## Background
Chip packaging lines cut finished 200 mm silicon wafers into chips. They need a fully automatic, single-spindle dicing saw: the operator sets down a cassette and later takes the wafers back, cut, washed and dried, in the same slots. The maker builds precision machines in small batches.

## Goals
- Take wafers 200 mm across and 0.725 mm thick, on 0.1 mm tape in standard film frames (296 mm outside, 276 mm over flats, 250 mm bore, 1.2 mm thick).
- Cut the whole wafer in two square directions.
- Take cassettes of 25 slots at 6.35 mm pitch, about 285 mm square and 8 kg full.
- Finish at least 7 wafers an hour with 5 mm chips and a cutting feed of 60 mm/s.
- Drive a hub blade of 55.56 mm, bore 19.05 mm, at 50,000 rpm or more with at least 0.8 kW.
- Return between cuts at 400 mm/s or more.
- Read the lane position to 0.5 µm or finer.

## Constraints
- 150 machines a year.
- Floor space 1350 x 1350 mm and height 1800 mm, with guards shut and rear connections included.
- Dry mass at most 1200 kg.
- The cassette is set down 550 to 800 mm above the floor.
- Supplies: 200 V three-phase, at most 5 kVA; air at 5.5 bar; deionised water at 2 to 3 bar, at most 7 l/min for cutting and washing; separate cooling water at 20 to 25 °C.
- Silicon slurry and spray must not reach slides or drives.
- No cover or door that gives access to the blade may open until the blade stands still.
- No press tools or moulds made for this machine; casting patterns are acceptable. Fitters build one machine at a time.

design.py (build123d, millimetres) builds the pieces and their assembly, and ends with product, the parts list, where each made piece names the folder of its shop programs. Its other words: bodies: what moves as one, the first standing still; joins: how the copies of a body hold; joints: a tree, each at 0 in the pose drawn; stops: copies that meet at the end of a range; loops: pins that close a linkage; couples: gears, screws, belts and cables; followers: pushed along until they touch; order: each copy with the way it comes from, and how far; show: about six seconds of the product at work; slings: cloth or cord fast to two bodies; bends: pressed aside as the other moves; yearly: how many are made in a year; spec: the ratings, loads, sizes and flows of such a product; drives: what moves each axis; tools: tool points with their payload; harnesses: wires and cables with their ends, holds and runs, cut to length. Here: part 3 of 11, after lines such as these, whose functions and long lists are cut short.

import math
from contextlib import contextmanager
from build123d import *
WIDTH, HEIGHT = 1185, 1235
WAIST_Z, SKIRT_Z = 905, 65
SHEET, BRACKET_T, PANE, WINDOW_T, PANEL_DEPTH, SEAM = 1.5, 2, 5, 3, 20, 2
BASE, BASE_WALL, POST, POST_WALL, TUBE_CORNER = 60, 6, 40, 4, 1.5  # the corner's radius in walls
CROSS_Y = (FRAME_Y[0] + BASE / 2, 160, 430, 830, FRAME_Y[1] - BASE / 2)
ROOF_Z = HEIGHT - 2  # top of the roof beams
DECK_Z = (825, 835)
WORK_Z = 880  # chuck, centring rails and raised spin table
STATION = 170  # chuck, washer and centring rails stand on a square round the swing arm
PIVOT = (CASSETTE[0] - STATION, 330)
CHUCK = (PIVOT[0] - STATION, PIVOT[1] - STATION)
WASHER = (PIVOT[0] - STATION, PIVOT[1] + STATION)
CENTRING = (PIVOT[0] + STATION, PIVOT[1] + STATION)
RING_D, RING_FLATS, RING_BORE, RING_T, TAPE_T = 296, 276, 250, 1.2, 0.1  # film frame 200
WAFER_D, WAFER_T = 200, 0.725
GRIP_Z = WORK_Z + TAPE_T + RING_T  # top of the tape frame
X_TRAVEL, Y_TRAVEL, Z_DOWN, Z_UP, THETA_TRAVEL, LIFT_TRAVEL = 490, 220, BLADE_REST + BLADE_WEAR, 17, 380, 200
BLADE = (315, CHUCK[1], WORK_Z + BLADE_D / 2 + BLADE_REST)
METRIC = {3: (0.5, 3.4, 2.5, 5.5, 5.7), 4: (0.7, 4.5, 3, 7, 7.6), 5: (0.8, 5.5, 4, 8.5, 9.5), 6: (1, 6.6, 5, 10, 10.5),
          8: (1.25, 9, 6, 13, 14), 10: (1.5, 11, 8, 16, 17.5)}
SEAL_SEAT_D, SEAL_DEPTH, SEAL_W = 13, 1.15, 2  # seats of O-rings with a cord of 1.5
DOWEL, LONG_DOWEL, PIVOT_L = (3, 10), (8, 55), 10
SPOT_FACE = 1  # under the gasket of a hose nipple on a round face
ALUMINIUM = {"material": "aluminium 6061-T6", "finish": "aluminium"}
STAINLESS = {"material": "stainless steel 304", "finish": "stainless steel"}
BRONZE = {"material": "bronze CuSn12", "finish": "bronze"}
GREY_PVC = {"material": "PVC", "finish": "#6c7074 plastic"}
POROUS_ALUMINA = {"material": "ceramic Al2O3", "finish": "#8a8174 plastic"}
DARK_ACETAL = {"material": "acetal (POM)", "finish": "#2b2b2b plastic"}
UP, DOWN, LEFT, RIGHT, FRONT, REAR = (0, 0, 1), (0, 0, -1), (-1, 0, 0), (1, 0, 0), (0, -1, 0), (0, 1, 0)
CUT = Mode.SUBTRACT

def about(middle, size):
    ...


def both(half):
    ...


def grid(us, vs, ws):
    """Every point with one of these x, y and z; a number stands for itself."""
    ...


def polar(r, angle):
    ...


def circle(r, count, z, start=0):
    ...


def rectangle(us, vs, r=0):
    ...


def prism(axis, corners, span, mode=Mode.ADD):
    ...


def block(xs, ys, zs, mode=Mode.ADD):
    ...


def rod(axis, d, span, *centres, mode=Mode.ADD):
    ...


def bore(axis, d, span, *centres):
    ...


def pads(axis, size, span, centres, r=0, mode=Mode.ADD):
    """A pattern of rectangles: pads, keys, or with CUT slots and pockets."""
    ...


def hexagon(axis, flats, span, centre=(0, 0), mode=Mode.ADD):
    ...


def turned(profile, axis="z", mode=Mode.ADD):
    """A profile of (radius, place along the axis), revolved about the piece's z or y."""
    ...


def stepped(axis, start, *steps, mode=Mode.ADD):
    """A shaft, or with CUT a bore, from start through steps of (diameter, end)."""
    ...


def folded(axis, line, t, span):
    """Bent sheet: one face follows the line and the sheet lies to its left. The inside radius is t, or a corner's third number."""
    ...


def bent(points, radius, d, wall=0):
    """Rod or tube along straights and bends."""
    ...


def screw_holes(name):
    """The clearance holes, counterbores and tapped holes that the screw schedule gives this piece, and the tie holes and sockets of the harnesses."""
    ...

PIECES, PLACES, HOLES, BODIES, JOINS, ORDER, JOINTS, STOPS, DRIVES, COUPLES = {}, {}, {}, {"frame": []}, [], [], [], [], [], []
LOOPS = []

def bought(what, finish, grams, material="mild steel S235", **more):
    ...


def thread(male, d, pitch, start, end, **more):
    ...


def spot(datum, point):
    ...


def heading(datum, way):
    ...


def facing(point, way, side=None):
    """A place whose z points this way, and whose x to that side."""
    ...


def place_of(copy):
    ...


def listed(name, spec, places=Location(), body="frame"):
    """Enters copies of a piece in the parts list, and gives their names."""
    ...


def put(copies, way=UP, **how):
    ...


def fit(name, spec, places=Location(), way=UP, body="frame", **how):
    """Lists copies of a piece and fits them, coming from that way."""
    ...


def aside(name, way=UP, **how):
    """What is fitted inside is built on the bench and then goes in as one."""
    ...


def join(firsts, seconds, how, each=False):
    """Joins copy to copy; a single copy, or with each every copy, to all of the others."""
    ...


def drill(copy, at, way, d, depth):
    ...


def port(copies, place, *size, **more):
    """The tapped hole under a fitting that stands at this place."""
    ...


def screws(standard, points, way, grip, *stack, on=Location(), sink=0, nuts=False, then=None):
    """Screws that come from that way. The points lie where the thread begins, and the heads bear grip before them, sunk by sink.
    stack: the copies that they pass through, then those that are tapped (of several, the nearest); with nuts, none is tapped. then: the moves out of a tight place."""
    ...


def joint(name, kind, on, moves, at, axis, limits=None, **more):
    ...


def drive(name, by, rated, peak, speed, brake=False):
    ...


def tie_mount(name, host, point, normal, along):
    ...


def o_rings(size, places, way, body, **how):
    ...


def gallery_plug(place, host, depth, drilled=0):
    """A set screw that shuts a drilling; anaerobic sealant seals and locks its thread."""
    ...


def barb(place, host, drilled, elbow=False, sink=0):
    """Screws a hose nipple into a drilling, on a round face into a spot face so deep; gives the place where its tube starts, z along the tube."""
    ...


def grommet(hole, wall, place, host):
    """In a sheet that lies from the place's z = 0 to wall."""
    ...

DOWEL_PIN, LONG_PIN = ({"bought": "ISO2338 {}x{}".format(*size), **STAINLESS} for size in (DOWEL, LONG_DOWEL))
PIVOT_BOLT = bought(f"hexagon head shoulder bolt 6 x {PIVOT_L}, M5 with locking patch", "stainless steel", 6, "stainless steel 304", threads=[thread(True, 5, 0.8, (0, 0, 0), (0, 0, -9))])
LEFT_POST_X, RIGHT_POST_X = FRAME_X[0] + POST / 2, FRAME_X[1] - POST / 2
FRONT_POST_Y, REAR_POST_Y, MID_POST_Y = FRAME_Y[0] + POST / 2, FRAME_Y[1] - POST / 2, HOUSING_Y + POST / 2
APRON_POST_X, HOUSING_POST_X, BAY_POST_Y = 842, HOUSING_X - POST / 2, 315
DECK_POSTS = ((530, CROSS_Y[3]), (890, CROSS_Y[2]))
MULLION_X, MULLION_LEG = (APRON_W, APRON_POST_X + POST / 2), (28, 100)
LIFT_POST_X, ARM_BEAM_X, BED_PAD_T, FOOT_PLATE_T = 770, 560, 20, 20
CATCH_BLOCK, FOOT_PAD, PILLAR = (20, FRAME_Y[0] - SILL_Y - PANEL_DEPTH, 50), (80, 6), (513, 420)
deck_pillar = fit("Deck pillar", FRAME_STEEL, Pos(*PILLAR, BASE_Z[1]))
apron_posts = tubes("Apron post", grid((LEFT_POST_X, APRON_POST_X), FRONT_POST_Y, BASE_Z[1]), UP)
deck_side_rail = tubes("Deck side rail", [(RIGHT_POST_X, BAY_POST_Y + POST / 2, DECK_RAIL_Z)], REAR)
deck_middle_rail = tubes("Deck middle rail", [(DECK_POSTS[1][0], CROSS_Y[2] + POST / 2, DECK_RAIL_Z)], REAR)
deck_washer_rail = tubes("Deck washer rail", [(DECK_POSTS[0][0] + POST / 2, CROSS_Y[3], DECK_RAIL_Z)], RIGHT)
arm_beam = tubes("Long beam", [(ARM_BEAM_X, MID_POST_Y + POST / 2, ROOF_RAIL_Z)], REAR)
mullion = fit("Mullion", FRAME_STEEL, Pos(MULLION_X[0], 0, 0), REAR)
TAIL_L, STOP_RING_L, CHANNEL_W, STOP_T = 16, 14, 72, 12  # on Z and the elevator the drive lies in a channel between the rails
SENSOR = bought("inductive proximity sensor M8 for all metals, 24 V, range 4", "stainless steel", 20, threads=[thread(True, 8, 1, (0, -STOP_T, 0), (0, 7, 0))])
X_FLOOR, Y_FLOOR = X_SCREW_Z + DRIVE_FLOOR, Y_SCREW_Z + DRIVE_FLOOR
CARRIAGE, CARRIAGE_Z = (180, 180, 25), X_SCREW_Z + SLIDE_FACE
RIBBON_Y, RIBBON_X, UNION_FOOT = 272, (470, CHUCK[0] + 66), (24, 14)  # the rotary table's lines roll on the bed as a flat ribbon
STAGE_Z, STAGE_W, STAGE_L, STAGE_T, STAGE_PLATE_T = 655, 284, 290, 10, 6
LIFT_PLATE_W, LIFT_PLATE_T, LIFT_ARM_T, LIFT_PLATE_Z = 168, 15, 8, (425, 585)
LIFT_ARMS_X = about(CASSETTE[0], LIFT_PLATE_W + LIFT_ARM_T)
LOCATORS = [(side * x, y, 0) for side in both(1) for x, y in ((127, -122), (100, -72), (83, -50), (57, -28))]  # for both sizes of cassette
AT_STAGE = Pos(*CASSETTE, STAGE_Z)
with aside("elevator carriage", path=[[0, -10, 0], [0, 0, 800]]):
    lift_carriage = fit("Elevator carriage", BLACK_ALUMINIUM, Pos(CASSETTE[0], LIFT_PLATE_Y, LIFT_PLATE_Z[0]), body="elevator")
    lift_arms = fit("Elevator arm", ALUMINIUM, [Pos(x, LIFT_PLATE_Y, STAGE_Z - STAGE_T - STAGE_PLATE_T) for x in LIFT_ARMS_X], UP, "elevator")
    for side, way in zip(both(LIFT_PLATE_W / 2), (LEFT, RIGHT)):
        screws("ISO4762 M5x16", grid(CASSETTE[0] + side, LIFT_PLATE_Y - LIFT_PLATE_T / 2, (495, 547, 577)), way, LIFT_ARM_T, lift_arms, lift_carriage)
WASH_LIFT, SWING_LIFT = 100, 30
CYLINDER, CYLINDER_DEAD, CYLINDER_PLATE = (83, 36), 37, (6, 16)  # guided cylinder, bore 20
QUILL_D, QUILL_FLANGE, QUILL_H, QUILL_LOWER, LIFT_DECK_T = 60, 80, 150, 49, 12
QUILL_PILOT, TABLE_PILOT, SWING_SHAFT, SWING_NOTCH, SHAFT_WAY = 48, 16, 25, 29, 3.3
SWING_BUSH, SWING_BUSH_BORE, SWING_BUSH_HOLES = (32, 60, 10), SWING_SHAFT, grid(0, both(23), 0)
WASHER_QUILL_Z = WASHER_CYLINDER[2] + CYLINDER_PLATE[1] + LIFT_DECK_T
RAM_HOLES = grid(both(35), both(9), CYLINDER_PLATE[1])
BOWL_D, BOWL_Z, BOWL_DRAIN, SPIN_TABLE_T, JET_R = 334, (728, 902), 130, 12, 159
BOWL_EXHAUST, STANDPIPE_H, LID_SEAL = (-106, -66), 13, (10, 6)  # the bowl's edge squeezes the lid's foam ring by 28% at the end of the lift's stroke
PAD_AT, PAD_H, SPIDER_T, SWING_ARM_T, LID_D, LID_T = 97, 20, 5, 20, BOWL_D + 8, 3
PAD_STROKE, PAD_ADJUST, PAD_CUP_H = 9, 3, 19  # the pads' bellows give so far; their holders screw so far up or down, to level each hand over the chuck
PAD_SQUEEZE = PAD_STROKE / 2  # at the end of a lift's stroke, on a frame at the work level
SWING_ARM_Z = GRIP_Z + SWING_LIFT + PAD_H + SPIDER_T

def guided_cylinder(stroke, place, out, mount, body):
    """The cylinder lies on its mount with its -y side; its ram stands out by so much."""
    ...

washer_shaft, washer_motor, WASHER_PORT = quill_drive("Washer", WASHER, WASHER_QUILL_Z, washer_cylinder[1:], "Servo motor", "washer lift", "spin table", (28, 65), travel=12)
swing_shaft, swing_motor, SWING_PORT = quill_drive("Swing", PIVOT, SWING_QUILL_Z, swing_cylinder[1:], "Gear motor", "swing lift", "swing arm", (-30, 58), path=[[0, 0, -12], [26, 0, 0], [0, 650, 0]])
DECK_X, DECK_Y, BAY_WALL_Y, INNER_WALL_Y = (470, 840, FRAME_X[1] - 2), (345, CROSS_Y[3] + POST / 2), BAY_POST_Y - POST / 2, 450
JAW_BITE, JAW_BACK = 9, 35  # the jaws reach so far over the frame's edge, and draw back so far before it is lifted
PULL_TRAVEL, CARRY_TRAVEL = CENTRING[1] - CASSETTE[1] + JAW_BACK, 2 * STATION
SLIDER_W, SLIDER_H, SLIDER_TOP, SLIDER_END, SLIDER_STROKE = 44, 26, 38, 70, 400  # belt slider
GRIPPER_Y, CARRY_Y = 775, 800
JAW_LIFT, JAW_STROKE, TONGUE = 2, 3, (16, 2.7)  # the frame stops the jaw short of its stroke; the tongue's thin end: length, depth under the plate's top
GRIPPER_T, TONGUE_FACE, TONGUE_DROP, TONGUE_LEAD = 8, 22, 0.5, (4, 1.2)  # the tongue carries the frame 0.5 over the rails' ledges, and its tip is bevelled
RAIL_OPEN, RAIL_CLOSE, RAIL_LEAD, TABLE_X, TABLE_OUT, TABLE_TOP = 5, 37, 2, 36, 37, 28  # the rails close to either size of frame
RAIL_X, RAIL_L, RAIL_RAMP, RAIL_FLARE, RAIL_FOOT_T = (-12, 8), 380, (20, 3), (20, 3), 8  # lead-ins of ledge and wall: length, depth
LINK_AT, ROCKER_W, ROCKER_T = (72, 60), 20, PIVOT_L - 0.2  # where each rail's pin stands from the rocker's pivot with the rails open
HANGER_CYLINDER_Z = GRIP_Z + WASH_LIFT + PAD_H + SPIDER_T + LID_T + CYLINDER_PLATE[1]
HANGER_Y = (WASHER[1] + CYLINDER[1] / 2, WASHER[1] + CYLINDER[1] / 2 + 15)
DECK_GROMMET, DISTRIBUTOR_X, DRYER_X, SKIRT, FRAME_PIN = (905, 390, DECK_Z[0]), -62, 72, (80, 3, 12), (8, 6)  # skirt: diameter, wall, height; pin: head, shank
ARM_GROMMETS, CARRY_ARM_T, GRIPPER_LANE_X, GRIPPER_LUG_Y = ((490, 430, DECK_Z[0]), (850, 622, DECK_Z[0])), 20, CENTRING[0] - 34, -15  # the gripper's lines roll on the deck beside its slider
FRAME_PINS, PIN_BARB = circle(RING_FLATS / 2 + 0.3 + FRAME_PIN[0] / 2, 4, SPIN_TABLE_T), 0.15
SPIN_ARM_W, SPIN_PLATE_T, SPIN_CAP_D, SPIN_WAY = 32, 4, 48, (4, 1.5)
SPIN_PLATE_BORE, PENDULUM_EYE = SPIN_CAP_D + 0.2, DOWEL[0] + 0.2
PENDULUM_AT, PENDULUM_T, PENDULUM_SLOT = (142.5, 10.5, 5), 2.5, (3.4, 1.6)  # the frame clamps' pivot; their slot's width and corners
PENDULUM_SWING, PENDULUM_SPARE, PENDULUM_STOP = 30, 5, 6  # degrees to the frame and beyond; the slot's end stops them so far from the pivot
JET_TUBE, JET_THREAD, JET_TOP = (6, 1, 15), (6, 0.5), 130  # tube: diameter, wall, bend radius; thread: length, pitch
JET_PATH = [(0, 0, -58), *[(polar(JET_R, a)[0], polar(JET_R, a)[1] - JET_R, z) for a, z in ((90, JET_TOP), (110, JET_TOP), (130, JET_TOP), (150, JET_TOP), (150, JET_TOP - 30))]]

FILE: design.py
def make_jet_boss():
    with BuildPart() as boss:
        prism("z", rectangle(both(20), both(9), 3), (-25, 0))
        stepped("z", -25, (8.4, -23), (JET_TUBE[0] + 0.2, 0), mode=CUT)  # the motor's face keeps the O-ring in its seat
        screw_holes("Jet boss")
    return boss.part


def make_jet_actuator():
    with BuildPart() as case:
        stepped("z", -36, (30, -5), (42, 0))
        pads("z", (12, 12), (-36, -5), grid(both(16), 0, 0), 4, CUT)
        bore("z", 10.06, (-36, 0))
        screw_holes("Jet actuator")
    return case.part


def make_jet_shaft():
    with BuildPart() as shaft:
        stepped("z", -8.5, (16, -0.5), (10, 35.5))
        bore("z", JET_TUBE[0] + 0.05, (-8.5, 35.5))
        screw_holes("Jet shaft")
    return shaft.part


def make_jet_arm():
    """Rests along the bowl's wall, and swings in over the wafer."""
    d, wall, radius = JET_TUBE
    with BuildPart() as arm:
        bent(JET_PATH, radius, d, wall)
    return arm.part


def make_jet_union():
    """Its upper collet grips the jet arm, whose end lies on z = 0; the hose leaves toward -x."""
    with BuildPart() as union:
        rod("z", 11, (-12, 12))
        rod("x", 10.5, (-19, 0), (0, -6))
        stepped("z", -8, (4, 0), (JET_TUBE[0] - 0.04, 12), mode=CUT)
        bore("x", 3.8, (-19, 0), (0, -6))
        bore("x", JET_TUBE[0], (-19, -7), (0, -6))
    return union.part


def make_jet_nozzle():
    with BuildPart() as nozzle:
        hexagon("z", 8, (-5, 4))
        stepped("z", -5, (1, -3), (4, -1), (JET_TUBE[0], 4), mode=CUT)
        block(both(0.4), both(5), (-5, -4), CUT)
    return nozzle.part


def make_spin_table():
    """Grooves share the vacuum under the porous plate; pins on the four arms centre the frame."""
    seat = SPIN_TABLE_T - SPIN_PLATE_T
    ways = seat - SPIN_WAY[1], seat
    with BuildPart() as table:
        rod("z", CHUCK_D, (0, SPIN_TABLE_T))
        for size in ((RING_D, SPIN_ARM_W), (SPIN_ARM_W, RING_D)):
            pads("z", size, (0, SPIN_TABLE_T), [(0, 0)], 2)
        fillet([e for e in table.edges().filter_by(Axis.Z) if abs(math.hypot(e.center().X, e.center().Y) - CHUCK_D / 2) < 0.01], 12)
        width, corner = PENDULUM_SLOT
        end = PENDULUM_AT[0] - PENDULUM_STOP - corner + math.sqrt(corner ** 2 - (corner - (width - PENDULUM_T) / 2) ** 2)
        with BuildSketch():
            with PolarLocations(0, 4), Locations((end, PENDULUM_AT[1])):
                RectangleRounded(20, width, corner, align=(Align.MIN, Align.CENTER))
        extrude(amount=SPIN_TABLE_T, mode=CUT)
        for r in (35, 65, 90):
            turned(rectangle(about(r, SPIN_WAY[0]), ways), mode=CUT)
        pads("z", (180, SPIN_WAY[0]), ways, [(0, 0)], mode=CUT)
        turned(rectangle((SKIRT[0] / 2 - SKIRT[1] - 0.3, SKIRT[0] / 2 + 0.1), (0, 2)), mode=CUT)
        stepped("z", 0, (TABLE_PILOT, 3.2), (3.5, seat), (WAFER_D, SPIN_TABLE_T), mode=CUT)
        screw_holes("Spin table")
    return table.part


def make_spin_plate():
    """Porous, so that the tape lies flat under every chip."""
    with BuildPart() as plate:
        turned(rectangle((SPIN_PLATE_BORE / 2, WAFER_D / 2 - 0.05), (0, SPIN_PLATE_T)))
    return plate.part


def make_spin_cap():
    """Bedded in silicone over the table's screws, flush with the porous plate."""
    with BuildPart() as cap:
        rod("z", SPIN_CAP_D, (0, SPIN_PLATE_T))
    return cap.part


def make_pendulum_clamp():
    """About its pivot, as it lies at speed: the bob flies out toward +x and the nose holds the frame down, with 20 N at 3000 rpm. At rest the bob hangs and the nose is clear."""
    reach, nose = 7.5, SPIN_TABLE_T + TAPE_T + RING_T - PENDULUM_AT[2]
    meets = math.degrees(math.acos(-PENDULUM_STOP / reach))
    chin, heel = polar(reach, meets - PENDULUM_SPARE), polar(reach, PENDULUM_SWING - meets)
    with BuildPart() as clamp:
        prism("y", [(-7, nose), (-2.5, nose + 0.5), (-2.5, chin[1]), chin, heel, (3, -17, 3), (11.5, -11.5, 3), (4.5, 1), (0.5, 11.5, 2), (-6, 11)], both(PENDULUM_T / 2))
        bore("y", PENDULUM_EYE, both(PENDULUM_T))
    return clamp.part


def make_frame_pin():
    """Pressed through its arm; the barb springs out below."""
    head, shank, under = FRAME_PIN[0] / 2, FRAME_PIN[1] / 2 + 0.04, -SPIN_TABLE_T - 0.3
    with BuildPart() as pin:
        turned([(0, under - 2), (shank - 0.4, under - 2), (shank + PIN_BARB, under - 0.5), (shank + PIN_BARB, under), (shank, under), (shank, 0), (head, 0), (head, 1.5), (head - 2, 4), (0, 4)])
    return pin.part


def make_belt_slider():
    """Along +y from the middle of its carriage at the start of the stroke; it stands on z = 0."""
    end = SLIDER_STROKE + SLIDER_END
    with BuildPart() as case:
        block(both(SLIDER_W / 2), (-SLIDER_END, end), (0, SLIDER_H))
        prism("x", rectangle(about(end - 22, 42), (0, 42), 4), (SLIDER_W / 2 + 8, SLIDER_W / 2 + 60))  # motor
        rod("x", 24, (0, SLIDER_W), (end - 22, 13))
        block(both(10.03), (-35, SLIDER_STROKE + 35), (12, SLIDER_H), CUT)
        screw_holes("Belt slider")
    return case.part


def make_slider_carriage():
    with BuildPart() as carriage:
        block(both(25), both(35), (SLIDER_H + 0.05, SLIDER_TOP))
        block(both(10), both(35), (12.05, SLIDER_TOP))
        screw_holes("Slider carriage")
    return carriage.part


def belt_slider(travel, place, mount, body):
    """place: the carriage at the end of its travel."""
    what, start = f"belt-driven linear slider, stroke {SLIDER_STROKE}, with guide, two-phase stepper 24 V 1.2 A, 60 N, and home sensor", place * Pos(0, -travel, 0)
    case = listed("Belt slider", bought(what, "aluminium", 1500, "aluminium 6063-T6"), start)
    carriage = listed("Slider carriage", bought(what, "steel", 250), place, body)
    put(case + carriage, heading(place, UP))
    screws("ISO4762 M5x16", grid(0, (-15, SLIDER_STROKE / 2, SLIDER_STROKE - 105), 0), UP, 6.5, case, mount, on=start, sink=6, then=[heading(place, (0, 0, 60))])
    joint(body, "slide", "frame", body, spot(place, (0, 0, SLIDER_H)), REAR, (-travel, 0))
    drive(body, case + carriage, 60, 60, 400)
    return carriage


def make_slide_table():
    with BuildPart() as body:
        block((0, 70), both(20), (0, 20))
        block((0, 70), both(6.03), (12, 20), CUT)
        screw_holes("Slide table")
    return body.part


def make_slide_table_top():
    with BuildPart() as top:
        block((0, 70), both(20), (20.05, TABLE_TOP))
        block((0, 70), both(6), (12.05, TABLE_TOP))
        screw_holes("Slide table top")
    return top.part


def make_centring_rail():
    """The frame runs up a ramp onto the ledge, and between flared ends to the wall that centres it, whose face is x = 0. The foot's arm carries the pin for the rocker."""
    top, end, (x, y) = WORK_Z - DECK_Z[1] - TABLE_TOP, RAIL_L / 2, (LINK_AT[0] - RING_FLATS / 2 - RAIL_OPEN, LINK_AT[1])
    wall = [(0, end - RAIL_RAMP[0] - RAIL_FLARE[0]), (RAIL_FLARE[1], end - RAIL_RAMP[0]), (RAIL_X[1], end - RAIL_RAMP[0])]
    ledge = [(end, 0), (end, top - RAIL_RAMP[1]), (end - RAIL_RAMP[0], top)]
    with BuildPart() as rail:
        prism("x", ledge + [(-u, v) for u, v in ledge[::-1]], RAIL_X)
        prism("z", wall + [(u, -v) for u, v in wall[::-1]], (top, top + 7))
        chamfer(rail.edges().group_by(Axis.Z)[-1], RAIL_LEAD)
        prism("z", [(0, -40), (0, y + 28), (-12, y + 28), (-12, y + 9, 10), (x - 9, y + 9, 6), (x - 9, y - 9, 6), (-38, 20, 10), (-38, -20, 4), (-12, -20, 10), (-12, -40)], (0, RAIL_FOOT_T))
        bore("z", LONG_DOWEL[0], (0, RAIL_FOOT_T), (x, y))
        screw_holes("Centring rail")
    return rail.part


def make_rail_rocker():
    """Turns under the deck, midway between the rails. Their pins run in its two slots, so that they always stand equally far from the middle."""
    near, far = (math.hypot(LINK_AT[0] - shut, LINK_AT[1]) for shut in (RAIL_CLOSE, 0))
    with BuildPart() as rocker:
        with BuildSketch():
            SlotCenterToCenter(2 * far + 4, ROCKER_W)
            Circle(PIVOT_EYE / 2, mode=CUT)
            with PolarLocations((near + far) / 2, 2):
                SlotCenterToCenter(far - near + 4, LONG_DOWEL[0] + 0.1, mode=CUT)
        extrude(amount=ROCKER_T)
    return rocker.part


def make_gripper_plate():
    """Its tongue is the lower jaw; both jaws, open, pass between the neighbours of a frame in slots of pitch 6.35."""
    tip, t = CENTRING[1] + RING_FLATS / 2 + JAW_BACK - JAW_BITE - GRIPPER_Y, GRIPPER_T
    with BuildPart() as plate:
        lug, (front, back) = GRIPPER_LANE_X - CENTRING[0] - 8, about(GRIPPER_LUG_Y, 24)  # for the tie mount
        prism("z", [(-25, 35, 4), (-25, back, 7), (lug, back, 3), (lug, front, 3), (-25, front, 7), (-25, -40), (-15, tip, 3), (15, tip, 3), (25, -40), (25, 35, 4)], (0, t))
        block(both(25), (tip, tip + TONGUE[0]), (0, t - TONGUE[1]), CUT)
        prism("x", [(tip, t), (tip, t - TONGUE_DROP - TONGUE_LEAD[1]), (tip + TONGUE_LEAD[0], t - TONGUE_DROP), (tip + TONGUE_FACE, t - TONGUE_DROP), (tip + TONGUE_FACE, t)], both(25), CUT)
        screw_holes("Gripper plate")
    return plate.part


def make_jaw_cylinder():
    with BuildPart() as body:
        prism("z", rectangle(both(15), both(11), 2), (0, 20))
        hexagon("z", 6.06, (3 + JAW_LIFT - JAW_STROKE, 20), mode=CUT)
        screw_holes("Jaw cylinder")
    return body.part


def make_jaw_rod():
    with BuildPart() as ram:
        hexagon("z", 6, (3 + JAW_LIFT, 21 + JAW_LIFT))
        screw_holes("Jaw rod")
    return ram.part


def make_gripper_jaw():
    top, lip = 21 + JAW_LIFT, RING_T + TAPE_T + JAW_LIFT - TONGUE_DROP
    with BuildPart() as jaw:
        folded("x", [(-34, lip), (-14, lip), (-14, top), (8, top)], BRACKET_T, both(12))
        screw_holes("Gripper jaw")
    return jaw.part


def make_pad_spider():
    with BuildPart() as spider:
        pads("z", (2 * PAD_AT, 36), (0, SPIDER_T), [(0, 0)])
        pads("z", (18, 2 * PAD_AT + 18), (0, SPIDER_T), grid(both(PAD_AT), 0, 0), 8)
        screw_holes("Pad spider")
    return spider.part


def make_suction_pad():
    """Bellows cup of two and a half folds on its threaded holder; z = 0 is the spider's underside."""
    lip, top = -PAD_H - PAD_SQUEEZE, SPIDER_T + PAD_ADJUST
    neck, folds = lip + PAD_CUP_H, [(6 if k % 2 else 3.5, lip + 14 - 2.8 * k) for k in range(6)]
    with BuildPart() as pad:
        turned([(1, top + 5), (1.5, top + 5), (1.5, top), (2.5, top), (2.5, neck), (4, neck), (4, neck - 4), *folds, *[(r - 0.9, z) for r, z in folds[::-1]], (1, neck - 4)])
        hexagon("z", 7, (neck, -PAD_ADJUST))
        bore("z", 2, (neck, 0))
    return pad.part


def make_distributor():
    """Four ports to the pads round its middle, and the inlet on its top."""
    with BuildPart() as distributor:
        stepped("z", -4, (5, 0), (14, 18))
        bore("z", 4, (10, 18))
        for axis in "xy":
            bore(axis, 4, both(7), (0, 13))
    return distributor.part


def make_swing_arm():
    with BuildPart() as arm:
        prism("z", [(-18, -18, 6), (STATION + 15, -18, 6), (STATION + 15, STATION + 18, 6), (STATION - 15, STATION + 18, 6), (STATION - 15, 18, 12), (-18, 18, 6)], (0, SWING_ARM_T))
        block((STATION - 38, STATION + 15), (-18, STATION + 18), (SWING_ARM_T - 5, SWING_ARM_T), CUT)
        bore("z", SWING_SHAFT, (0, 8))
        screw_holes("Swing arm")
    return arm.part

def make_carry_arm():
    """From the slider's carriage out to the hanger over the washer."""
    x, y = WASHER[0] - ARM_BEAM_X, HANGER_Y[1] - CARRY_Y
    with BuildPart() as arm:
        prism("z", [(-25, 35, 5), (-25, -45, 20), (x - 40, y + 30, 20), (x - 40, y), (x + 40, y), (x + 40, y + 40, 20), (25, 35, 5)], (-CARRY_ARM_T, 0))
        screw_holes("Carry arm")
    return arm.part


def make_carry_hanger():
    with BuildPart() as hanger:
        prism("y", rectangle(both(41), (5, WASH_LIFT + CYLINDER_DEAD), 3), (0, HANGER_Y[1] - HANGER_Y[0]))
        screw_holes("Carry hanger")
    return hanger.part


def make_washer_lid():
    with BuildPart() as lid:
        rod("z", LID_D, (0, LID_T))
        bore("z", 13, (0, LID_T), *grid(both(PAD_AT), both(PAD_AT), 0))
        bore("z", 15, (0, LID_T), (DISTRIBUTOR_X, 0), (DRYER_X, 0))
        screw_holes("Washer lid")
    return lid.part


def make_lid_seal():
    with BuildPart() as seal:
        turned(rectangle((LID_D / 2 - LID_SEAL[0], LID_D / 2), (-LID_SEAL[1], 0)))
    return seal.part


def make_bay_liner():
    """Left and back wall of the cassette bay; the elevator's arms run in its slots."""
    with BuildPart() as liner:
        folded("z", [(DECK_X[2], BAY_WALL_Y), (APRON_POST_X + POST / 2, BAY_WALL_Y), (APRON_POST_X + POST / 2, -26)], SHEET, (600, WAIST_Z))
        block((APRON_POST_X, WIDTH), (BAY_WALL_Y - 4, BAY_WALL_Y), (DECK_Z[1] + 3, WAIST_Z), CUT)
        pads("y", (LIFT_ARM_T + 3, 400), (BAY_WALL_Y - 4, BAY_WALL_Y), grid(LIFT_ARMS_X, LIFT_PLATE_Z[1] + LIFT_TRAVEL - 195, 0), 2, CUT)
        screw_holes("Bay liner")
    return liner.part


def make_inner_wall():
    """Between the axis room and the washer."""
    with BuildPart() as wall:
        folded("y", [(0, ROOF_Z - POST - DECK_Z[1]), (0, 0), (24, 0)], SHEET, (INNER_WALL_Y, DECK_Y[1] - 5))
        screw_holes("Inner wall")
    return wall.part


def suction_hand(place, body):
    spider = fit("Pad spider", ALUMINIUM, place, DOWN, body, travel=20)
    seats = [place * Pos(*p) for p in grid(both(PAD_AT), both(PAD_AT), 0) + [(DISTRIBUTOR_X, 0, 0)]]
    for seat in seats:
        port(spider, seat * Pos(0, 0, SPIDER_T), 5, SPIDER_T)
    fit("Suction pad", bought(f"bellows suction pad 12 of conductive rubber, stroke {PAD_STROKE}, on an M5 holder with barb and locking patch", "black rubber", 4, "brass C360",
                              threads=[thread(True, 5, 0.8, (0, 0, -PAD_ADJUST), (0, 0, SPIDER_T + PAD_ADJUST))]), seats[:4], DOWN, body, travel=15)
    fit("Distributor", bought("push-in distributor for five tubes 4, on an M5 stud", "white plastic", 4, "PBT-GF30", threads=[thread(True, 5, 0.8, (0, 0, 0), (0, 0, -4))]),
        seats[4] * Pos(0, 0, SPIDER_T) * Rot(0, 0, 45), body=body, path=[[0, 0, 10], [0, -200, 0]])
    return spider


deck = fit("Deck", ALUMINIUM, Pos(0, 0, DECK_Z[0]), path=[[0, 0, 150], [0, -60, 0], [800, 0, 0]])
screws("ISO4762 M5x20", [(*PILLAR, DECK_Z[0])], UP, DECK_Z[1] - DECK_Z[0], deck, deck_pillar)
for rail, points in ((deck_side_rail, grid(RIGHT_POST_X, (380, 770), DECK_Z[0])), (deck_middle_rail, grid(DECK_POSTS[1][0], (480, 770), DECK_Z[0])),
                     (deck_washer_rail, grid((580, 760), CROSS_Y[3], DECK_Z[0]))):
    screws("ISO4762 M5x16", points, UP, DECK_Z[1] - DECK_Z[0], deck, rail)
AT_SWING_BUSH = Pos(*PIVOT, DECK_Z[1])
fit("Swing bush", BRONZE, AT_SWING_BUSH, travel=130)
screws("ISO4762 M5x20", SWING_BUSH_HOLES, UP, SWING_BUSH[2], deck, on=AT_SWING_BUSH)
for point in (DECK_GROMMET, *ARM_GROMMETS):
    grommet(24, DECK_Z[1] - DECK_Z[0], Pos(*point), deck)

AT_BOWL, JET_ACTUATOR = Pos(*WASHER, BOWL_Z[0]), "hollow-shaft stepper motor 24 V 0.8 A 0.1 N m, 30 x 36, with home sensor"
AT_JET = AT_BOWL * Pos(0, JET_R, -25)
PAST_MULLION = [[0, -250, 0], [-60, 0, 0], [0, -700, 0]]
with aside("washer bowl", path=[[0, 0, 230], *PAST_MULLION]):
    bowl_floor = fit("Bowl floor", STAINLESS, AT_BOWL)
    bowl_spout = fit("Drain spout", STAINLESS, AT_BOWL * Pos(-BOWL_DRAIN, 0, 0), DOWN)
    exhaust_spout = fit("Drain spout", STAINLESS, AT_BOWL * Pos(*BOWL_EXHAUST, STANDPIPE_H), DOWN)  # stands clear of the water, and draws the mist down past the table
    join(fit("Bowl neck", STAINLESS, AT_BOWL * Pos(0, 0, SHEET)) + bowl_spout + exhaust_spout, bowl_floor, "weld")
    jet_boss = fit("Jet boss", STAINLESS, AT_BOWL * Pos(0, JET_R, 0), DOWN)
    bowl_wall = fit("Bowl wall", STAINLESS, AT_BOWL * Pos(0, 0, SHEET))
    bowl_rim = fit("Bowl rim", STAINLESS, Pos(*WASHER, DECK_Z[1]))
    join(jet_boss + bowl_wall + bowl_rim, bowl_floor * 2 + bowl_wall, "weld")
    o_rings("6x1.5", AT_JET * Pos(0, 0, 1), DOWN, "frame")
    jet_case = listed("Jet actuator", bought(JET_ACTUATOR, "#1b1c1e paint", 130), AT_JET)
    jet_shaft = listed("Jet shaft", bought(JET_ACTUATOR, "steel", 14), AT_JET * Pos(0, 0, -36), "jet arm")
    put(jet_case + jet_shaft, DOWN)
    screws("ISO4762 M4x16", grid(both(15), 0, 0), DOWN, 5, jet_case, jet_boss, on=AT_JET)
    tip = Pos(*JET_PATH[-1])
    jet_arm = fit("Jet arm", {**STAINLESS, "threads": [thread(True, JET_TUBE[0], JET_THREAD[1], JET_PATH[-1], spot(tip, (0, 0, JET_THREAD[0])))]}, AT_JET, UP, "jet arm")
    port(jet_shaft, AT_JET * facing((8, 0, -40.5), RIGHT), 3, 6, drilled=6)
    fit("Set screw M3x4", {"bought": "ISO4026 M3x4", **STAINLESS}, AT_JET * facing((JET_TUBE[0] / 2 + 4, 0, -40.5), RIGHT), RIGHT, "jet arm", travel=8)
    fit("Jet nozzle", bought("flat-jet nozzle 1 l/min, M6 x 0.5", "stainless steel", 3, "stainless steel 316", threads=[thread(False, 6, 0.5, (0, 0, 4), (0, 0, -1))]),
        AT_JET * tip, body="jet arm", path=[[0, 0, -8], [40, -20, 0], [0, 0, 100]])
    join(fit("Jet union", bought("push-in union elbow for tube 6", "white plastic", 4, "PBT-GF30"), AT_JET * Pos(*JET_PATH[0]), DOWN, "jet arm"), jet_arm, "press")
screws("ISO7380 M4x10", [(*polar(BOWL_D / 2 + 10, a), 0) for a in (-20, 75, 200)], UP, 2, bowl_rim, deck, on=Pos(*WASHER, DECK_Z[1]), then=[(0, 0, 200), *PAST_MULLION])
AT_SPIN_TABLE = Pos(*WASHER, WORK_Z - WASH_LIFT - SPIN_TABLE_T)
FROM_BOWL = [[0, 0, 220], [0, -700, 0]]
join(fit("Washer V-ring", bought("V-ring seal for a shaft of 44", "black rubber", 5, "rubber FKM"), Pos(*WASHER, WASHER_QUILL_Z + QUILL_H), body="spin table", path=FROM_BOWL), washer_shaft, "press")
drill(washer_shaft[0], spot(AT_SPIN_TABLE, (0, 0, 3)), DOWN, SEAL_SEAT_D, SEAL_DEPTH - 0.2)
o_rings("10x1.5", AT_SPIN_TABLE * Pos(0, 0, 3.2 - SEAL_DEPTH / 2), UP, "spin table", path=FROM_BOWL)
with aside("spin table", path=FROM_BOWL):
    spin_table = fit("Spin table", ALUMINIUM, AT_SPIN_TABLE, body="spin table")
    join(fit("Spin skirt", ALUMINIUM, AT_SPIN_TABLE * Pos(0, 0, 2 - SKIRT[2]), DOWN, "spin table"), spin_table, "glue")
    join(fit("Frame pin", DARK_ACETAL, [AT_SPIN_TABLE * Pos(*p) for p in FRAME_PINS], UP, "spin table"), spin_table, "press")
    for point in FRAME_PINS:
        drill(spin_table[0], spot(AT_SPIN_TABLE, point), DOWN, FRAME_PIN[1], SPIN_TABLE_T)
    AT_SPIN_PLATE, PENDULUMS = AT_SPIN_TABLE * Pos(0, 0, SPIN_TABLE_T - SPIN_PLATE_T), [f"pendulum {n}" for n in range(1, 5)]
    join(fit("Spin plate", POROUS_ALUMINA, AT_SPIN_PLATE, UP, "spin table"), spin_table, "glue")
    for name, turn in zip(PENDULUMS, range(0, 360, 90)):
        place = AT_SPIN_TABLE * Rot(0, 0, turn) * Pos(*PENDULUM_AT)
        pendulum = fit("Pendulum clamp", STAINLESS, place * Rot(0, PENDULUM_SWING, 0), heading(place, RIGHT), name, travel=25)
        pivot = place * facing((0, SPIN_ARM_W / 2 - PENDULUM_AT[1], 0), FRONT)
        drill(spin_table[0], pivot.position, heading(pivot, UP), DOWEL[0], DOWEL[1] + 1)
        join(fit("Dowel", DOWEL_PIN, pivot, heading(pivot, DOWN), "spin table", travel=12), spin_table, "press")
        swing = (0, PENDULUM_SWING + PENDULUM_SPARE)
        joint(name, "hinge", "spin table", name, spot(place, (0, 0, 0)), heading(place, FRONT), swing, holds_by="load")
        STOPS += [{"joint": name, "at": at, "between": pendulum + spin_table} for at in swing]
screws("ISO7380 M4x10", circle(16, 4, 0, 45), UP, 5, spin_table, washer_shaft, on=AT_SPIN_TABLE, sink=3)
join(fit("Spin cap", ALUMINIUM, AT_SPIN_PLATE, UP, "spin table"), spin_table, "glue")
joint("jet arm", "hinge", "frame", "jet arm", spot(AT_JET, (0, 0, 0)), UP, (0, 60))
drive("jet arm", jet_case + jet_shaft, 0.1, 0.1, 120)

bay_liner = fit("Bay liner", STAINLESS, travel=250)
screws("ISO7380 M4x10", grid(MULLION_X[1], -14, 880), RIGHT, SHEET, bay_liner, mullion)
screws("ISO7380 M4x10", grid(MULLION_X[1], FRONT_POST_Y, 640), RIGHT, SHEET, bay_liner, apron_posts)
screws("ISO7380 M4x10", grid((900, 1150), BAY_WALL_Y, sum(DECK_Z) / 2), FRONT, SHEET, bay_liner, deck)
tie_mount("bay liner", bay_liner, (MULLION_X[1], 48, 730), LEFT, UP)
stage = fit("Cassette stage", ALUMINIUM, AT_STAGE * Pos(0, 0, -STAGE_PLATE_T), UP, "elevator")
screws("ISO4762 M4x16", grid(LIFT_ARMS_X, (50, 250), STAGE_Z - STAGE_T - STAGE_PLATE_T), UP, 5.5, stage, lift_arms, sink=4.5)
AT_CASSETTE_SENSOR = AT_STAGE * Pos(0, STAGE_L / 2 - 9, -STAGE_PLATE_T - STAGE_T) * Rot(180, 0, 0)
port(stage, AT_CASSETTE_SENSOR, 8, STAGE_T, 1)
fit("Limit sensor", SENSOR, AT_CASSETTE_SENSOR * Rot(-90, 0, 0) * Pos(0, STOP_T, 0), DOWN, "elevator", travel=20)  # sees the cassette's lower cross bar
front_plates = fit("Stage front plate", ALUMINIUM, [AT_STAGE * Pos(0, 0, -STAGE_PLATE_T / 2) * Rot(0, turn, 0) for turn in (0, 180)], UP, "elevator")
rear_plate = fit("Stage rear plate", ALUMINIUM, AT_STAGE * Pos(0, 0, -STAGE_PLATE_T / 2), UP, "elevator")
locators = fit("Cassette locator", DARK_ACETAL, [AT_STAGE * Pos(*p) for p in LOCATORS], UP, "elevator")
for plate, side in zip(front_plates, (1, -1)):
    screws("ISO4762 M3x16", [(x + dx, y, -STAGE_PLATE_T) for x, y, _ in LOCATORS if x * side > 0 for dx in both(4.5)], UP, STAGE_PLATE_T + 3, locators, [plate], stage, on=AT_STAGE, sink=3)
cassette_stop = fit("Cassette stop", DARK_ACETAL, AT_STAGE * Pos(0, 32, 0), UP, "elevator")
screws("ISO4762 M3x16", grid(both(68), 32, -STAGE_PLATE_T), UP, STAGE_PLATE_T + 3, cassette_stop, rear_plate, stage, on=AT_STAGE, sink=3)

AT_GRIPPER = Pos(CENTRING[0], GRIPPER_Y, DECK_Z[1])
AT_JAW, JAW_CYLINDER = Pos(CENTRING[0], CENTRING[1] + RING_FLATS / 2 + JAW_BACK + 25, DECK_Z[1] + SLIDER_TOP + GRIPPER_T), f"compact air cylinder 12, stroke {JAW_STROKE} by a spacer, with non-rotating rod and reed switch"
gripper_carriage = belt_slider(PULL_TRAVEL, AT_GRIPPER, deck, "push-pull")
gripper_plate = fit("Gripper plate", ALUMINIUM, AT_GRIPPER * Pos(0, 0, SLIDER_TOP), UP, "push-pull")
screws("ISO4762 M4x16", grid(both(17), both(25), SLIDER_TOP), UP, GRIPPER_T, gripper_plate, gripper_carriage, on=AT_GRIPPER)
tie_mount("gripper", gripper_plate, (GRIPPER_LANE_X, GRIPPER_Y + GRIPPER_LUG_Y, AT_JAW.position.Z), UP, REAR)
jaw_case = listed("Jaw cylinder", bought(JAW_CYLINDER, "aluminium", 32, "aluminium 6063-T6"), AT_JAW, "push-pull")
jaw_rod = listed("Jaw rod", bought(JAW_CYLINDER, "steel", 4), AT_JAW, "jaw")
put(jaw_case + jaw_rod)
screws("ISO4762 M3x16", grid(both(10), 0, 0), UP, 11, jaw_case, gripper_plate, on=AT_JAW, sink=9)
gripper_jaw = fit("Gripper jaw", STAINLESS, AT_JAW, UP, "jaw")
screws("ISO7380 M3x6", [(0, 0, 21 + JAW_LIFT)], UP, 2, gripper_jaw, jaw_rod, on=AT_JAW)
joint("jaw", "slide", "push-pull", "jaw", spot(AT_JAW, (0, 0, 15)), UP, (-JAW_STROKE, 0))
drive("jaw", jaw_case + jaw_rod, 42, 42, 50)

SLIDE_TABLE = "air cylinder with slide table, 2 x 8 x 40, with stroke adjuster and reed switch"
AT_ROCKER = Pos(*CENTRING, DECK_Z[0] - PIVOT_L) * Rot(0, 0, math.degrees(math.atan2(*LINK_AT[::-1])))
AT_ROCKER_PIVOT = facing((*CENTRING, DECK_Z[0]), DOWN)
fit("Rail rocker", ALUMINIUM, AT_ROCKER, body="rail rocker", path=[[0, 0, -10], [0, 70, 0], [0, 0, -60], [260, 0, 0]])
port(deck, AT_ROCKER_PIVOT, 5, DECK_Z[1] - DECK_Z[0])
fit("Pivot bolt", PIVOT_BOLT, AT_ROCKER_PIVOT, path=[[0, 0, -70], [260, 0, 0]])
joint("rail rocker", "hinge", "frame", "rail rocker", spot(AT_ROCKER, (0, 0, ROCKER_T / 2)), UP)
for name, turn in (("right rail", 0), ("left rail", 180)):
    place = Pos(*CENTRING, DECK_Z[1]) * Rot(0, 0, turn)
    case = listed("Slide table", bought(SLIDE_TABLE, "aluminium", 130, "aluminium 6063-T6"), place * Pos(TABLE_X, 0, 0))
    top = listed("Slide table top", bought(SLIDE_TABLE, "steel", 120), place * Pos(TABLE_X + TABLE_OUT, 0, 0), name)
    drive(name, put(case + top), 38, 38, 100)  # it closes on the rod side, at 5 bar
    screws("ISO4762 M4x20", grid(TABLE_X + 18, both(13), 0), UP, 13, case, deck, on=place, sink=7)
    at_rail = place * Pos(RING_FLATS / 2 + RAIL_OPEN, 0, TABLE_TOP)
    centring_rail, at_pin = fit("Centring rail", ALUMINIUM, at_rail, UP, name), place * Pos(*LINK_AT, TABLE_TOP + RAIL_FOOT_T - LONG_DOWEL[1])
    join(fit("Long dowel", LONG_PIN, at_pin, UP, name), centring_rail, "press")
    screws("ISO4762 M4x8", grid(-28, both(13), 0), UP, 3.8, centring_rail, top, on=at_rail, sink=4.2)
    LOOPS.append({"type": "slot", "between": ["rail rocker", name], "at": list(spot(at_pin, (0, 0, 5))), "axis": list(UP), "along": list(heading(AT_ROCKER, RIGHT))})
    joint(name, "slide", "frame", name, spot(place, (TABLE_X + 55, 0, 16)), heading(place, LEFT), (0, RAIL_CLOSE))

gallery_plug(Pos(*PIVOT, SWING_ARM_Z + 8), swing_shaft, 5)
with aside("swing arm"):
    swing_spider = suction_hand(Pos(*CENTRING, SWING_ARM_Z - SPIDER_T), "swing arm")
    swing_arm = fit("Swing arm", ALUMINIUM, Pos(*PIVOT, SWING_ARM_Z), UP, "swing arm")
    screws("ISO4762 M4x16", grid(about(CENTRING[0], 16), about(CENTRING[1], 20), SWING_ARM_Z), DOWN, SPIDER_T, swing_spider, swing_arm)
screws("ISO4762 M5x16", grid(about(PIVOT[0], 15), PIVOT[1], SWING_ARM_Z + 8), UP, 6.5, swing_arm, swing_shaft, sink=5.5)
ARM_PORT = barb(facing((PIVOT[0], PIVOT[1] + 12.5, SWING_ARM_Z - 14), REAR), swing_shaft, 15, sink=1.5 * SPOT_FACE)

screws("ISO7380 M4x10", grid(DECK_X[0] + 15, (500, 800), DECK_Z[1]), UP, SHEET, fit("Inner wall", STAINLESS, Pos(DECK_X[0], 0, DECK_Z[1]), travel=420), deck)

AT_CARRY = Pos(ARM_BEAM_X, CARRY_Y, ROOF_Z - POST) * Rot(0, 180, 0)
carry_carriage = belt_slider(CARRY_TRAVEL, AT_CARRY, arm_beam, "carry arm")
with aside("carry arm", path=[[0, 0, -15], *PAST_MULLION]):
    carry_arm = fit("Carry arm", ALUMINIUM, Pos(ARM_BEAM_X, CARRY_Y, ROOF_Z - POST - SLIDER_TOP), body="carry arm")
    hanger = fit("Carry hanger", ALUMINIUM, Pos(WASHER[0], HANGER_Y[0], HANGER_CYLINDER_Z), FRONT, "carry arm")
    screws("ISO4762 M6x25", grid(about(WASHER[0], 60), HANGER_Y[1], ROOF_Z - POST - SLIDER_TOP - 10), FRONT, 8, hanger, carry_arm, sink=7)
    carry_cylinder = guided_cylinder(WASH_LIFT, Pos(*WASHER, HANGER_CYLINDER_Z) * Rot(180, 0, 0), 0, hanger, "carry lift")
    washer_lid = fit("Washer lid", GREY_PVC, Pos(*WASHER, HANGER_CYLINDER_Z - CYLINDER_PLATE[1] - LID_T), DOWN, "carry lift")
    join(fit("Lid seal", {"material": "foam", "finish": "black rubber"}, place_of(washer_lid[0]), DOWN, "carry lift"), washer_lid, "glue")
    carry_spider = suction_hand(Pos(*WASHER, GRIP_Z + WASH_LIFT + PAD_H), "carry lift")
    screws("ISO4762 M5x16", RAM_HOLES, UP, SPIDER_T + LID_T, carry_spider, washer_lid, carry_cylinder[1:], on=place_of(carry_cylinder[1]))
    DRYING_PORT = barb(place_of(carry_spider[0]) * Pos(DRYER_X, 0, SPIDER_T), carry_spider, SPIDER_T)  # blows the spinning wafer dry
screws("ISO4762 M4x20", grid(both(17), both(25), SLIDER_TOP), UP, 11, carry_arm, carry_carriage, on=AT_CARRY, sink=9)
joint("carry lift", "slide", "carry arm", "carry lift", (*WASHER, HANGER_CYLINDER_Z), UP, (-WASH_LIFT, 0))
drive("carry lift", carry_cylinder, 118, 118, 200)  # the rod side of bore 20 at 5 bar


# ================================================================ rotary table, chuck and water pan
THETA_Z, THETA_H, THETA_MOTOR_H, THETA_MOTOR_BOLTS, THETA_FOOT_T, THETA_BEARING_W = CARRIAGE_Z + CARRIAGE[2], 115, 80, 40, 12, 18
FLANGE_Z, INSULATOR_Z, CROSS_Z, CHUCK_BASE_Z, CHUCK_BODY_Z = 828, 839, 845.4, 851, 862
STACK_D, CHUCK_D, POROUS_T, SPIGOT_D, SPIGOT_H, VACUUM_D = 130, 210, 6, 65, 4, 9
STACK_BOLTS, STACK_HOLE, SPIGOT_RECESS, CHUCK_WELL, INSULATING_WELL = circle(52, 4, 0, 45), 8.5, 4.5, (30, 3), (9, 2)
UNION_D, UNION_Z, UNION_AIR_Z, UNION_WAYS_X, AIR_RISER_R = 18, THETA_Z - UNION_FOOT[1], THETA_Z + THETA_MOTOR_H + 12, both(4.7), 12
PROBE_L, LEAD_BUSH = 102, (2.4, 4, 10)  # bush: bore, outside, length
CHUCK_BASE_D, FACE_SEAL_R, CHUCK_BOLTS = 160, 16.6, circle(73, 4, 0, 45)
THETA_PILOT = (60, 2)  # motor, housing and union are all located on the carriage
HOUSING_DOWELS, STEM_DOWELS = grid(both(81), 0, 0), grid(both(8), -7, 0)
UNION_TOP, UNION_END, UNION_SEALS = UNION_AIR_Z + 12, UNION_AIR_Z + 15, about(UNION_AIR_Z, 16)
PULL_DOWN, GLUE_LINE = 3.5, 0.05  # the clamps draw the frame so far under the chuck's face: the tape is taut, and frame and fingers lie below the blade

CLAMP_R, CLAMP_H, CLAMP_SHAFT_D = 149, 20 - PULL_DOWN, 6  # the frame clamps' pivots: from the axis, above the cross, and their size
TABLE_COVER, SKIRT_DROP, SKIRT_LAP = (180, 224, 18), 48, 12  # its sides hang as low as the bellows, and lap their ends
PAN_X, PAN_Y, PAN_Z, PAN_RIM_Z = (24, 838), (-30, 331), 735, (898, 834)
WALL_Y, WALL_TOP = PAN_Y[1] - 2 * SHEET, HEIGHT - PANE - 1  # the chamber's walls stand inside the pan's rims, and reach the cover
WELL_X, WELL_W, COAMING_H = (70, 830), 184, 60  # the dry well that the rotary table rises through
COVER_RESTS_X, COVER_REST = (388, 704), (30, 9)  # lands on the front rim, which the shut covers stand on
PAN_POSTS, DRAIN = grid((110, 780), (26, 296), X_FLOOR), (45, 304)
BELLOWS_Z, BELLOWS_T = THETA_Z + THETA_H + SHEET - TABLE_COVER[2], 0.3
BELLOWS_FOLDS = {"Left bellows": 24, "Right bellows": 36}  # each is drawn out to three quarters of its cloth at the far end of X
CUFF_L, CUFF_T, CUFF_BAR = 4, 0.5, (200, 10, 3)  # the bellows' ends are clamped by bars
BELLOWS = {"Left bellows": (PAN_X[0] + SHEET, CHUCK[0] - TABLE_COVER[0] / 2), "Right bellows": (CHUCK[0] + TABLE_COVER[0] / 2, PAN_X[1] - SHEET)}
PARTITION_X, DUCT, DUCT_D = 394, (110, 965), 76.2
GUTTER_X, GUTTER_L, GUTTER_Z = about(BLADE[0], 66), 270, PAN_RIM_Z[1] + 2
WALL_GROMMETS = [(110, 1150), (260, 1150)]  # water and the flow switches; the detector's light guides, and the cutting cover's switch and lock


def make_theta_motor():
    with BuildPart() as case:
        pilot, depth = THETA_PILOT[0] / 2 - 0.01, THETA_PILOT[1]
        turned([(20.03, -depth), (pilot, -depth), (pilot, 0), (53, 0), (53, 70), (51, 72), (20.03, 72)])
        screw_holes("Theta motor")
    return case.part


def make_theta_rotor():
    with BuildPart() as rotor:
        turned([(12.5, 2), (20, 2), (20, 72.1), (35, 72.1), (35, THETA_MOTOR_H), (12.5, THETA_MOTOR_H)])
        screw_holes("Theta rotor")
    return rotor.part


def make_theta_housing():
    seat = THETA_H - THETA_BEARING_W
    with BuildPart() as housing:
        turned([(62, 0), (88, 0), (88, THETA_FOOT_T), (73, THETA_FOOT_T, 2), (73, THETA_H), (48, THETA_H), (47.5, THETA_H - 1), (47.5, seat), (44, seat), (44, seat - 6), (62, seat - 6, 4)])  # bearing 6012
        bore("y", 16, (55, 80), (0, 23))  # motor cable
        bore("z", DOWEL[0], (0, THETA_FOOT_T), *HOUSING_DOWELS)
        screw_holes("Theta housing")
    return housing.part


def make_theta_spindle():
    """Its bore is the sleeve of the rotary union: vacuum rises in the middle, the clamps' air from the ring groove."""
    top, air, end = (z - THETA_Z - THETA_MOTOR_H for z in (FLANGE_Z, UNION_AIR_Z, UNION_END))
    with BuildPart() as spindle:
        stepped("z", -4, (24.98, 0), (70, THETA_H - THETA_BEARING_W - THETA_MOTOR_H), (60, top))
        chamfer(spindle.edges().group_by(Axis.Z)[-1], 0.5)
        stepped("z", -4, (UNION_D, air - 2), (28, air + 2), (UNION_D, end), (VACUUM_D, top - SEAL_DEPTH), (SEAL_SEAT_D, top), mode=CUT)
        turned([(0, -4), (UNION_D / 2 + 0.7, -4), (UNION_D / 2, -2), (0, -2)], mode=CUT)  # lead-in for the O-rings
        bore("z", 3.3, (air + 1, top), polar(AIR_RISER_R, 45))
        screw_holes("Theta spindle")
    return spindle.part


def make_union_stem():
    """Stands still inside the hollow motor. Vacuum leaves at its top, air at its side between two O-rings; the height-sensing lead runs up the middle."""
    (size, foot), top = UNION_FOOT, UNION_TOP - UNION_Z
    with BuildPart() as stem:
        prism("z", rectangle(both(size / 2), both(size / 2), 3), (0, foot))
        rod("z", UNION_D - 0.1, (foot, top))
        chamfer(stem.edges().group_by(Axis.Z)[-1], 0.5)
        for z in UNION_SEALS:
            turned(rectangle((UNION_D / 2 - 1.2, UNION_D), about(z - UNION_Z, SEAL_W)), mode=CUT)
        bore("z", 3.3, (foot / 2 - 2, top), *grid((*UNION_WAYS_X, 0), 0, 0))
        bore("x", 2.5, (UNION_WAYS_X[1], UNION_D), (0, UNION_AIR_Z - UNION_Z))
        bore("y", LEAD_BUSH[1], (0, size), (0, foot / 2))
        bore("z", DOWEL[0], (0, DOWEL[1] / 2 + 1), *STEM_DOWELS)
        screw_holes("Union stem")
    return stem.part


def make_contact_probe():
    """Its sleeve lines the stem's middle way down to the lead's bush."""
    with BuildPart() as probe:
        stepped("z", -PROBE_L, (3.25, 0), (4.5, 1.5), (3, CROSS_Z - UNION_TOP - 6), (1.8, CROSS_Z - UNION_TOP))
    return probe.part


def make_v_ring(shaft, height):
    """It is stretched onto its shaft."""
    with BuildPart() as ring:
        r = shaft / 2
        turned([(0.97 * r, 4), (r, 3.5), (r + 6, 0), (r + 6.6, 0.6), (r + 2.5, 4), (r + 5, 4.5), (r + 4, height), (0.97 * r, height)])
    return ring.part


def make_table_cover():
    length, width, depth = TABLE_COVER
    relief = 2 * SHEET + 0.5
    with BuildPart() as cover:
        folded("y", [(-length / 2, depth), (-length / 2, 0), (length / 2, 0), (length / 2, depth)], SHEET, both(width / 2 - relief))
        folded("x", [(-width / 2, SKIRT_DROP), (-width / 2, 0), (width / 2, 0), (width / 2, SKIRT_DROP)], SHEET, both(length / 2 - relief))
        pads("z", (length + 2 * SKIRT_LAP, SHEET), (relief, SKIRT_DROP), grid(0, both((width - SHEET) / 2), 0))
        bore("z", 76, (0, SHEET))  # its rim keeps the bearing's outer ring, and the V-ring runs on it
        screw_holes("Table cover")
    return cover.part


def make_theta_flange():
    """Its skirt throws the water clear of the bearing; a ring groove shares the air among the four clamps."""
    top, r = INSULATOR_Z - FLANGE_Z, STACK_D / 2
    with BuildPart() as flange:
        turned([(0, 0), (30.01, 0), (30.01, -13), (35, -13), (35, -2), (r - 4, -2), (r - 4, -8), (r, -8), (r, top), (0, top)])
        stepped("z", 0, (VACUUM_D, top - SEAL_DEPTH), (SEAL_SEAT_D, top), mode=CUT)
        turned(rectangle(about(AIR_RISER_R, 4), (0, 4.5)), mode=CUT)
        turned(rectangle(about(FACE_SEAL_R, SEAL_W), (0, SEAL_DEPTH)), mode=CUT)
        screw_holes("Theta flange")
    return flange.part


def make_insulator():
    room = CROSS_Z - INSULATOR_Z
    with BuildPart() as plate:
        turned(rectangle((VACUUM_D / 2, STACK_D / 2), (0, room)))
        bore("z", SEAL_SEAT_D, (room - SEAL_DEPTH, room))
        bore("z", STACK_HOLE, (0, room), *STACK_BOLTS)
    return plate.part


def make_clamp_cross():
    """Ground parallel. The contact probe bears on its middle."""
    t, reach = CHUCK_BASE_Z - CROSS_Z, 2 * CLAMP_R + 16
    with BuildPart() as cross:
        with BuildSketch():
            Circle(STACK_D / 2)
            Rectangle(reach, 30)
            Rectangle(30, reach)
            fillet(vertices(), 4)
        extrude(amount=t)
        bore("z", 8, (0, t), *STACK_BOLTS)
        bore("z", 2.5, (0, t), *circle(3.2, 4, 0))
        screw_holes("Clamp cross")
    return cross.part


def make_chuck_base():
    """The recess locates the chuck, four screws from below hold it down, and an O-ring keeps the vacuum's water off the seat."""
    t = CHUCK_BODY_Z - CHUCK_BASE_Z
    with BuildPart() as base:
        rod("z", CHUCK_BASE_D, (0, t))
        stepped("z", 0, (SEAL_SEAT_D, SEAL_DEPTH), (VACUUM_D, t - SPIGOT_RECESS), (SPIGOT_D, t), mode=CUT)
        turned(rectangle(about(FACE_SEAL_R, SEAL_W + 0.2), (t - SPIGOT_H - SEAL_DEPTH, t)), mode=CUT)
        bore("z", 8, (0, t), *STACK_BOLTS)
        bore("z", 12, (t - 7.5, t), *STACK_BOLTS)
        screw_holes("Chuck base")
    return base.part


def make_insulating_bush():
    with BuildPart() as bush:
        stepped("z", -12, (7.9, 0), (11.8, 7))
        stepped("z", -12, (METRIC[5][1], INSULATING_WELL[1]), (INSULATING_WELL[0], 7), mode=CUT)
    return bush.part


def make_chuck_body():
    """The blade touches its bare rim to find the height. Rim and porous plate are ground as one face after bonding, parallel to the sole."""
    top = WORK_Z - CHUCK_BODY_Z
    seat = top - POROUS_T - GLUE_LINE
    ways = seat - CHUCK_WELL[1], seat
    with BuildPart() as chuck:
        stepped("z", -SPIGOT_H, (SPIGOT_D - 0.15, 0), (CHUCK_D, top))
        chamfer(chuck.edges().group_by(Axis.Z)[0], 0.8)
        fillet(chuck.edges().group_by(Axis.Z)[-1], 1)  # the tape is drawn over this edge
        stepped("z", -SPIGOT_H, (VACUUM_D, ways[0]), (CHUCK_WELL[0], seat), (WAFER_D, top), mode=CUT)
        for r in (35, 60, 85):
            turned(rectangle(about(r, 8), ways), mode=CUT)
        pads("z", (170, 6), ways, [(0, 0)], mode=CUT)
        pads("z", (6, 170), ways, [(0, 0)], mode=CUT)
        screw_holes("Chuck body")
    return chuck.part
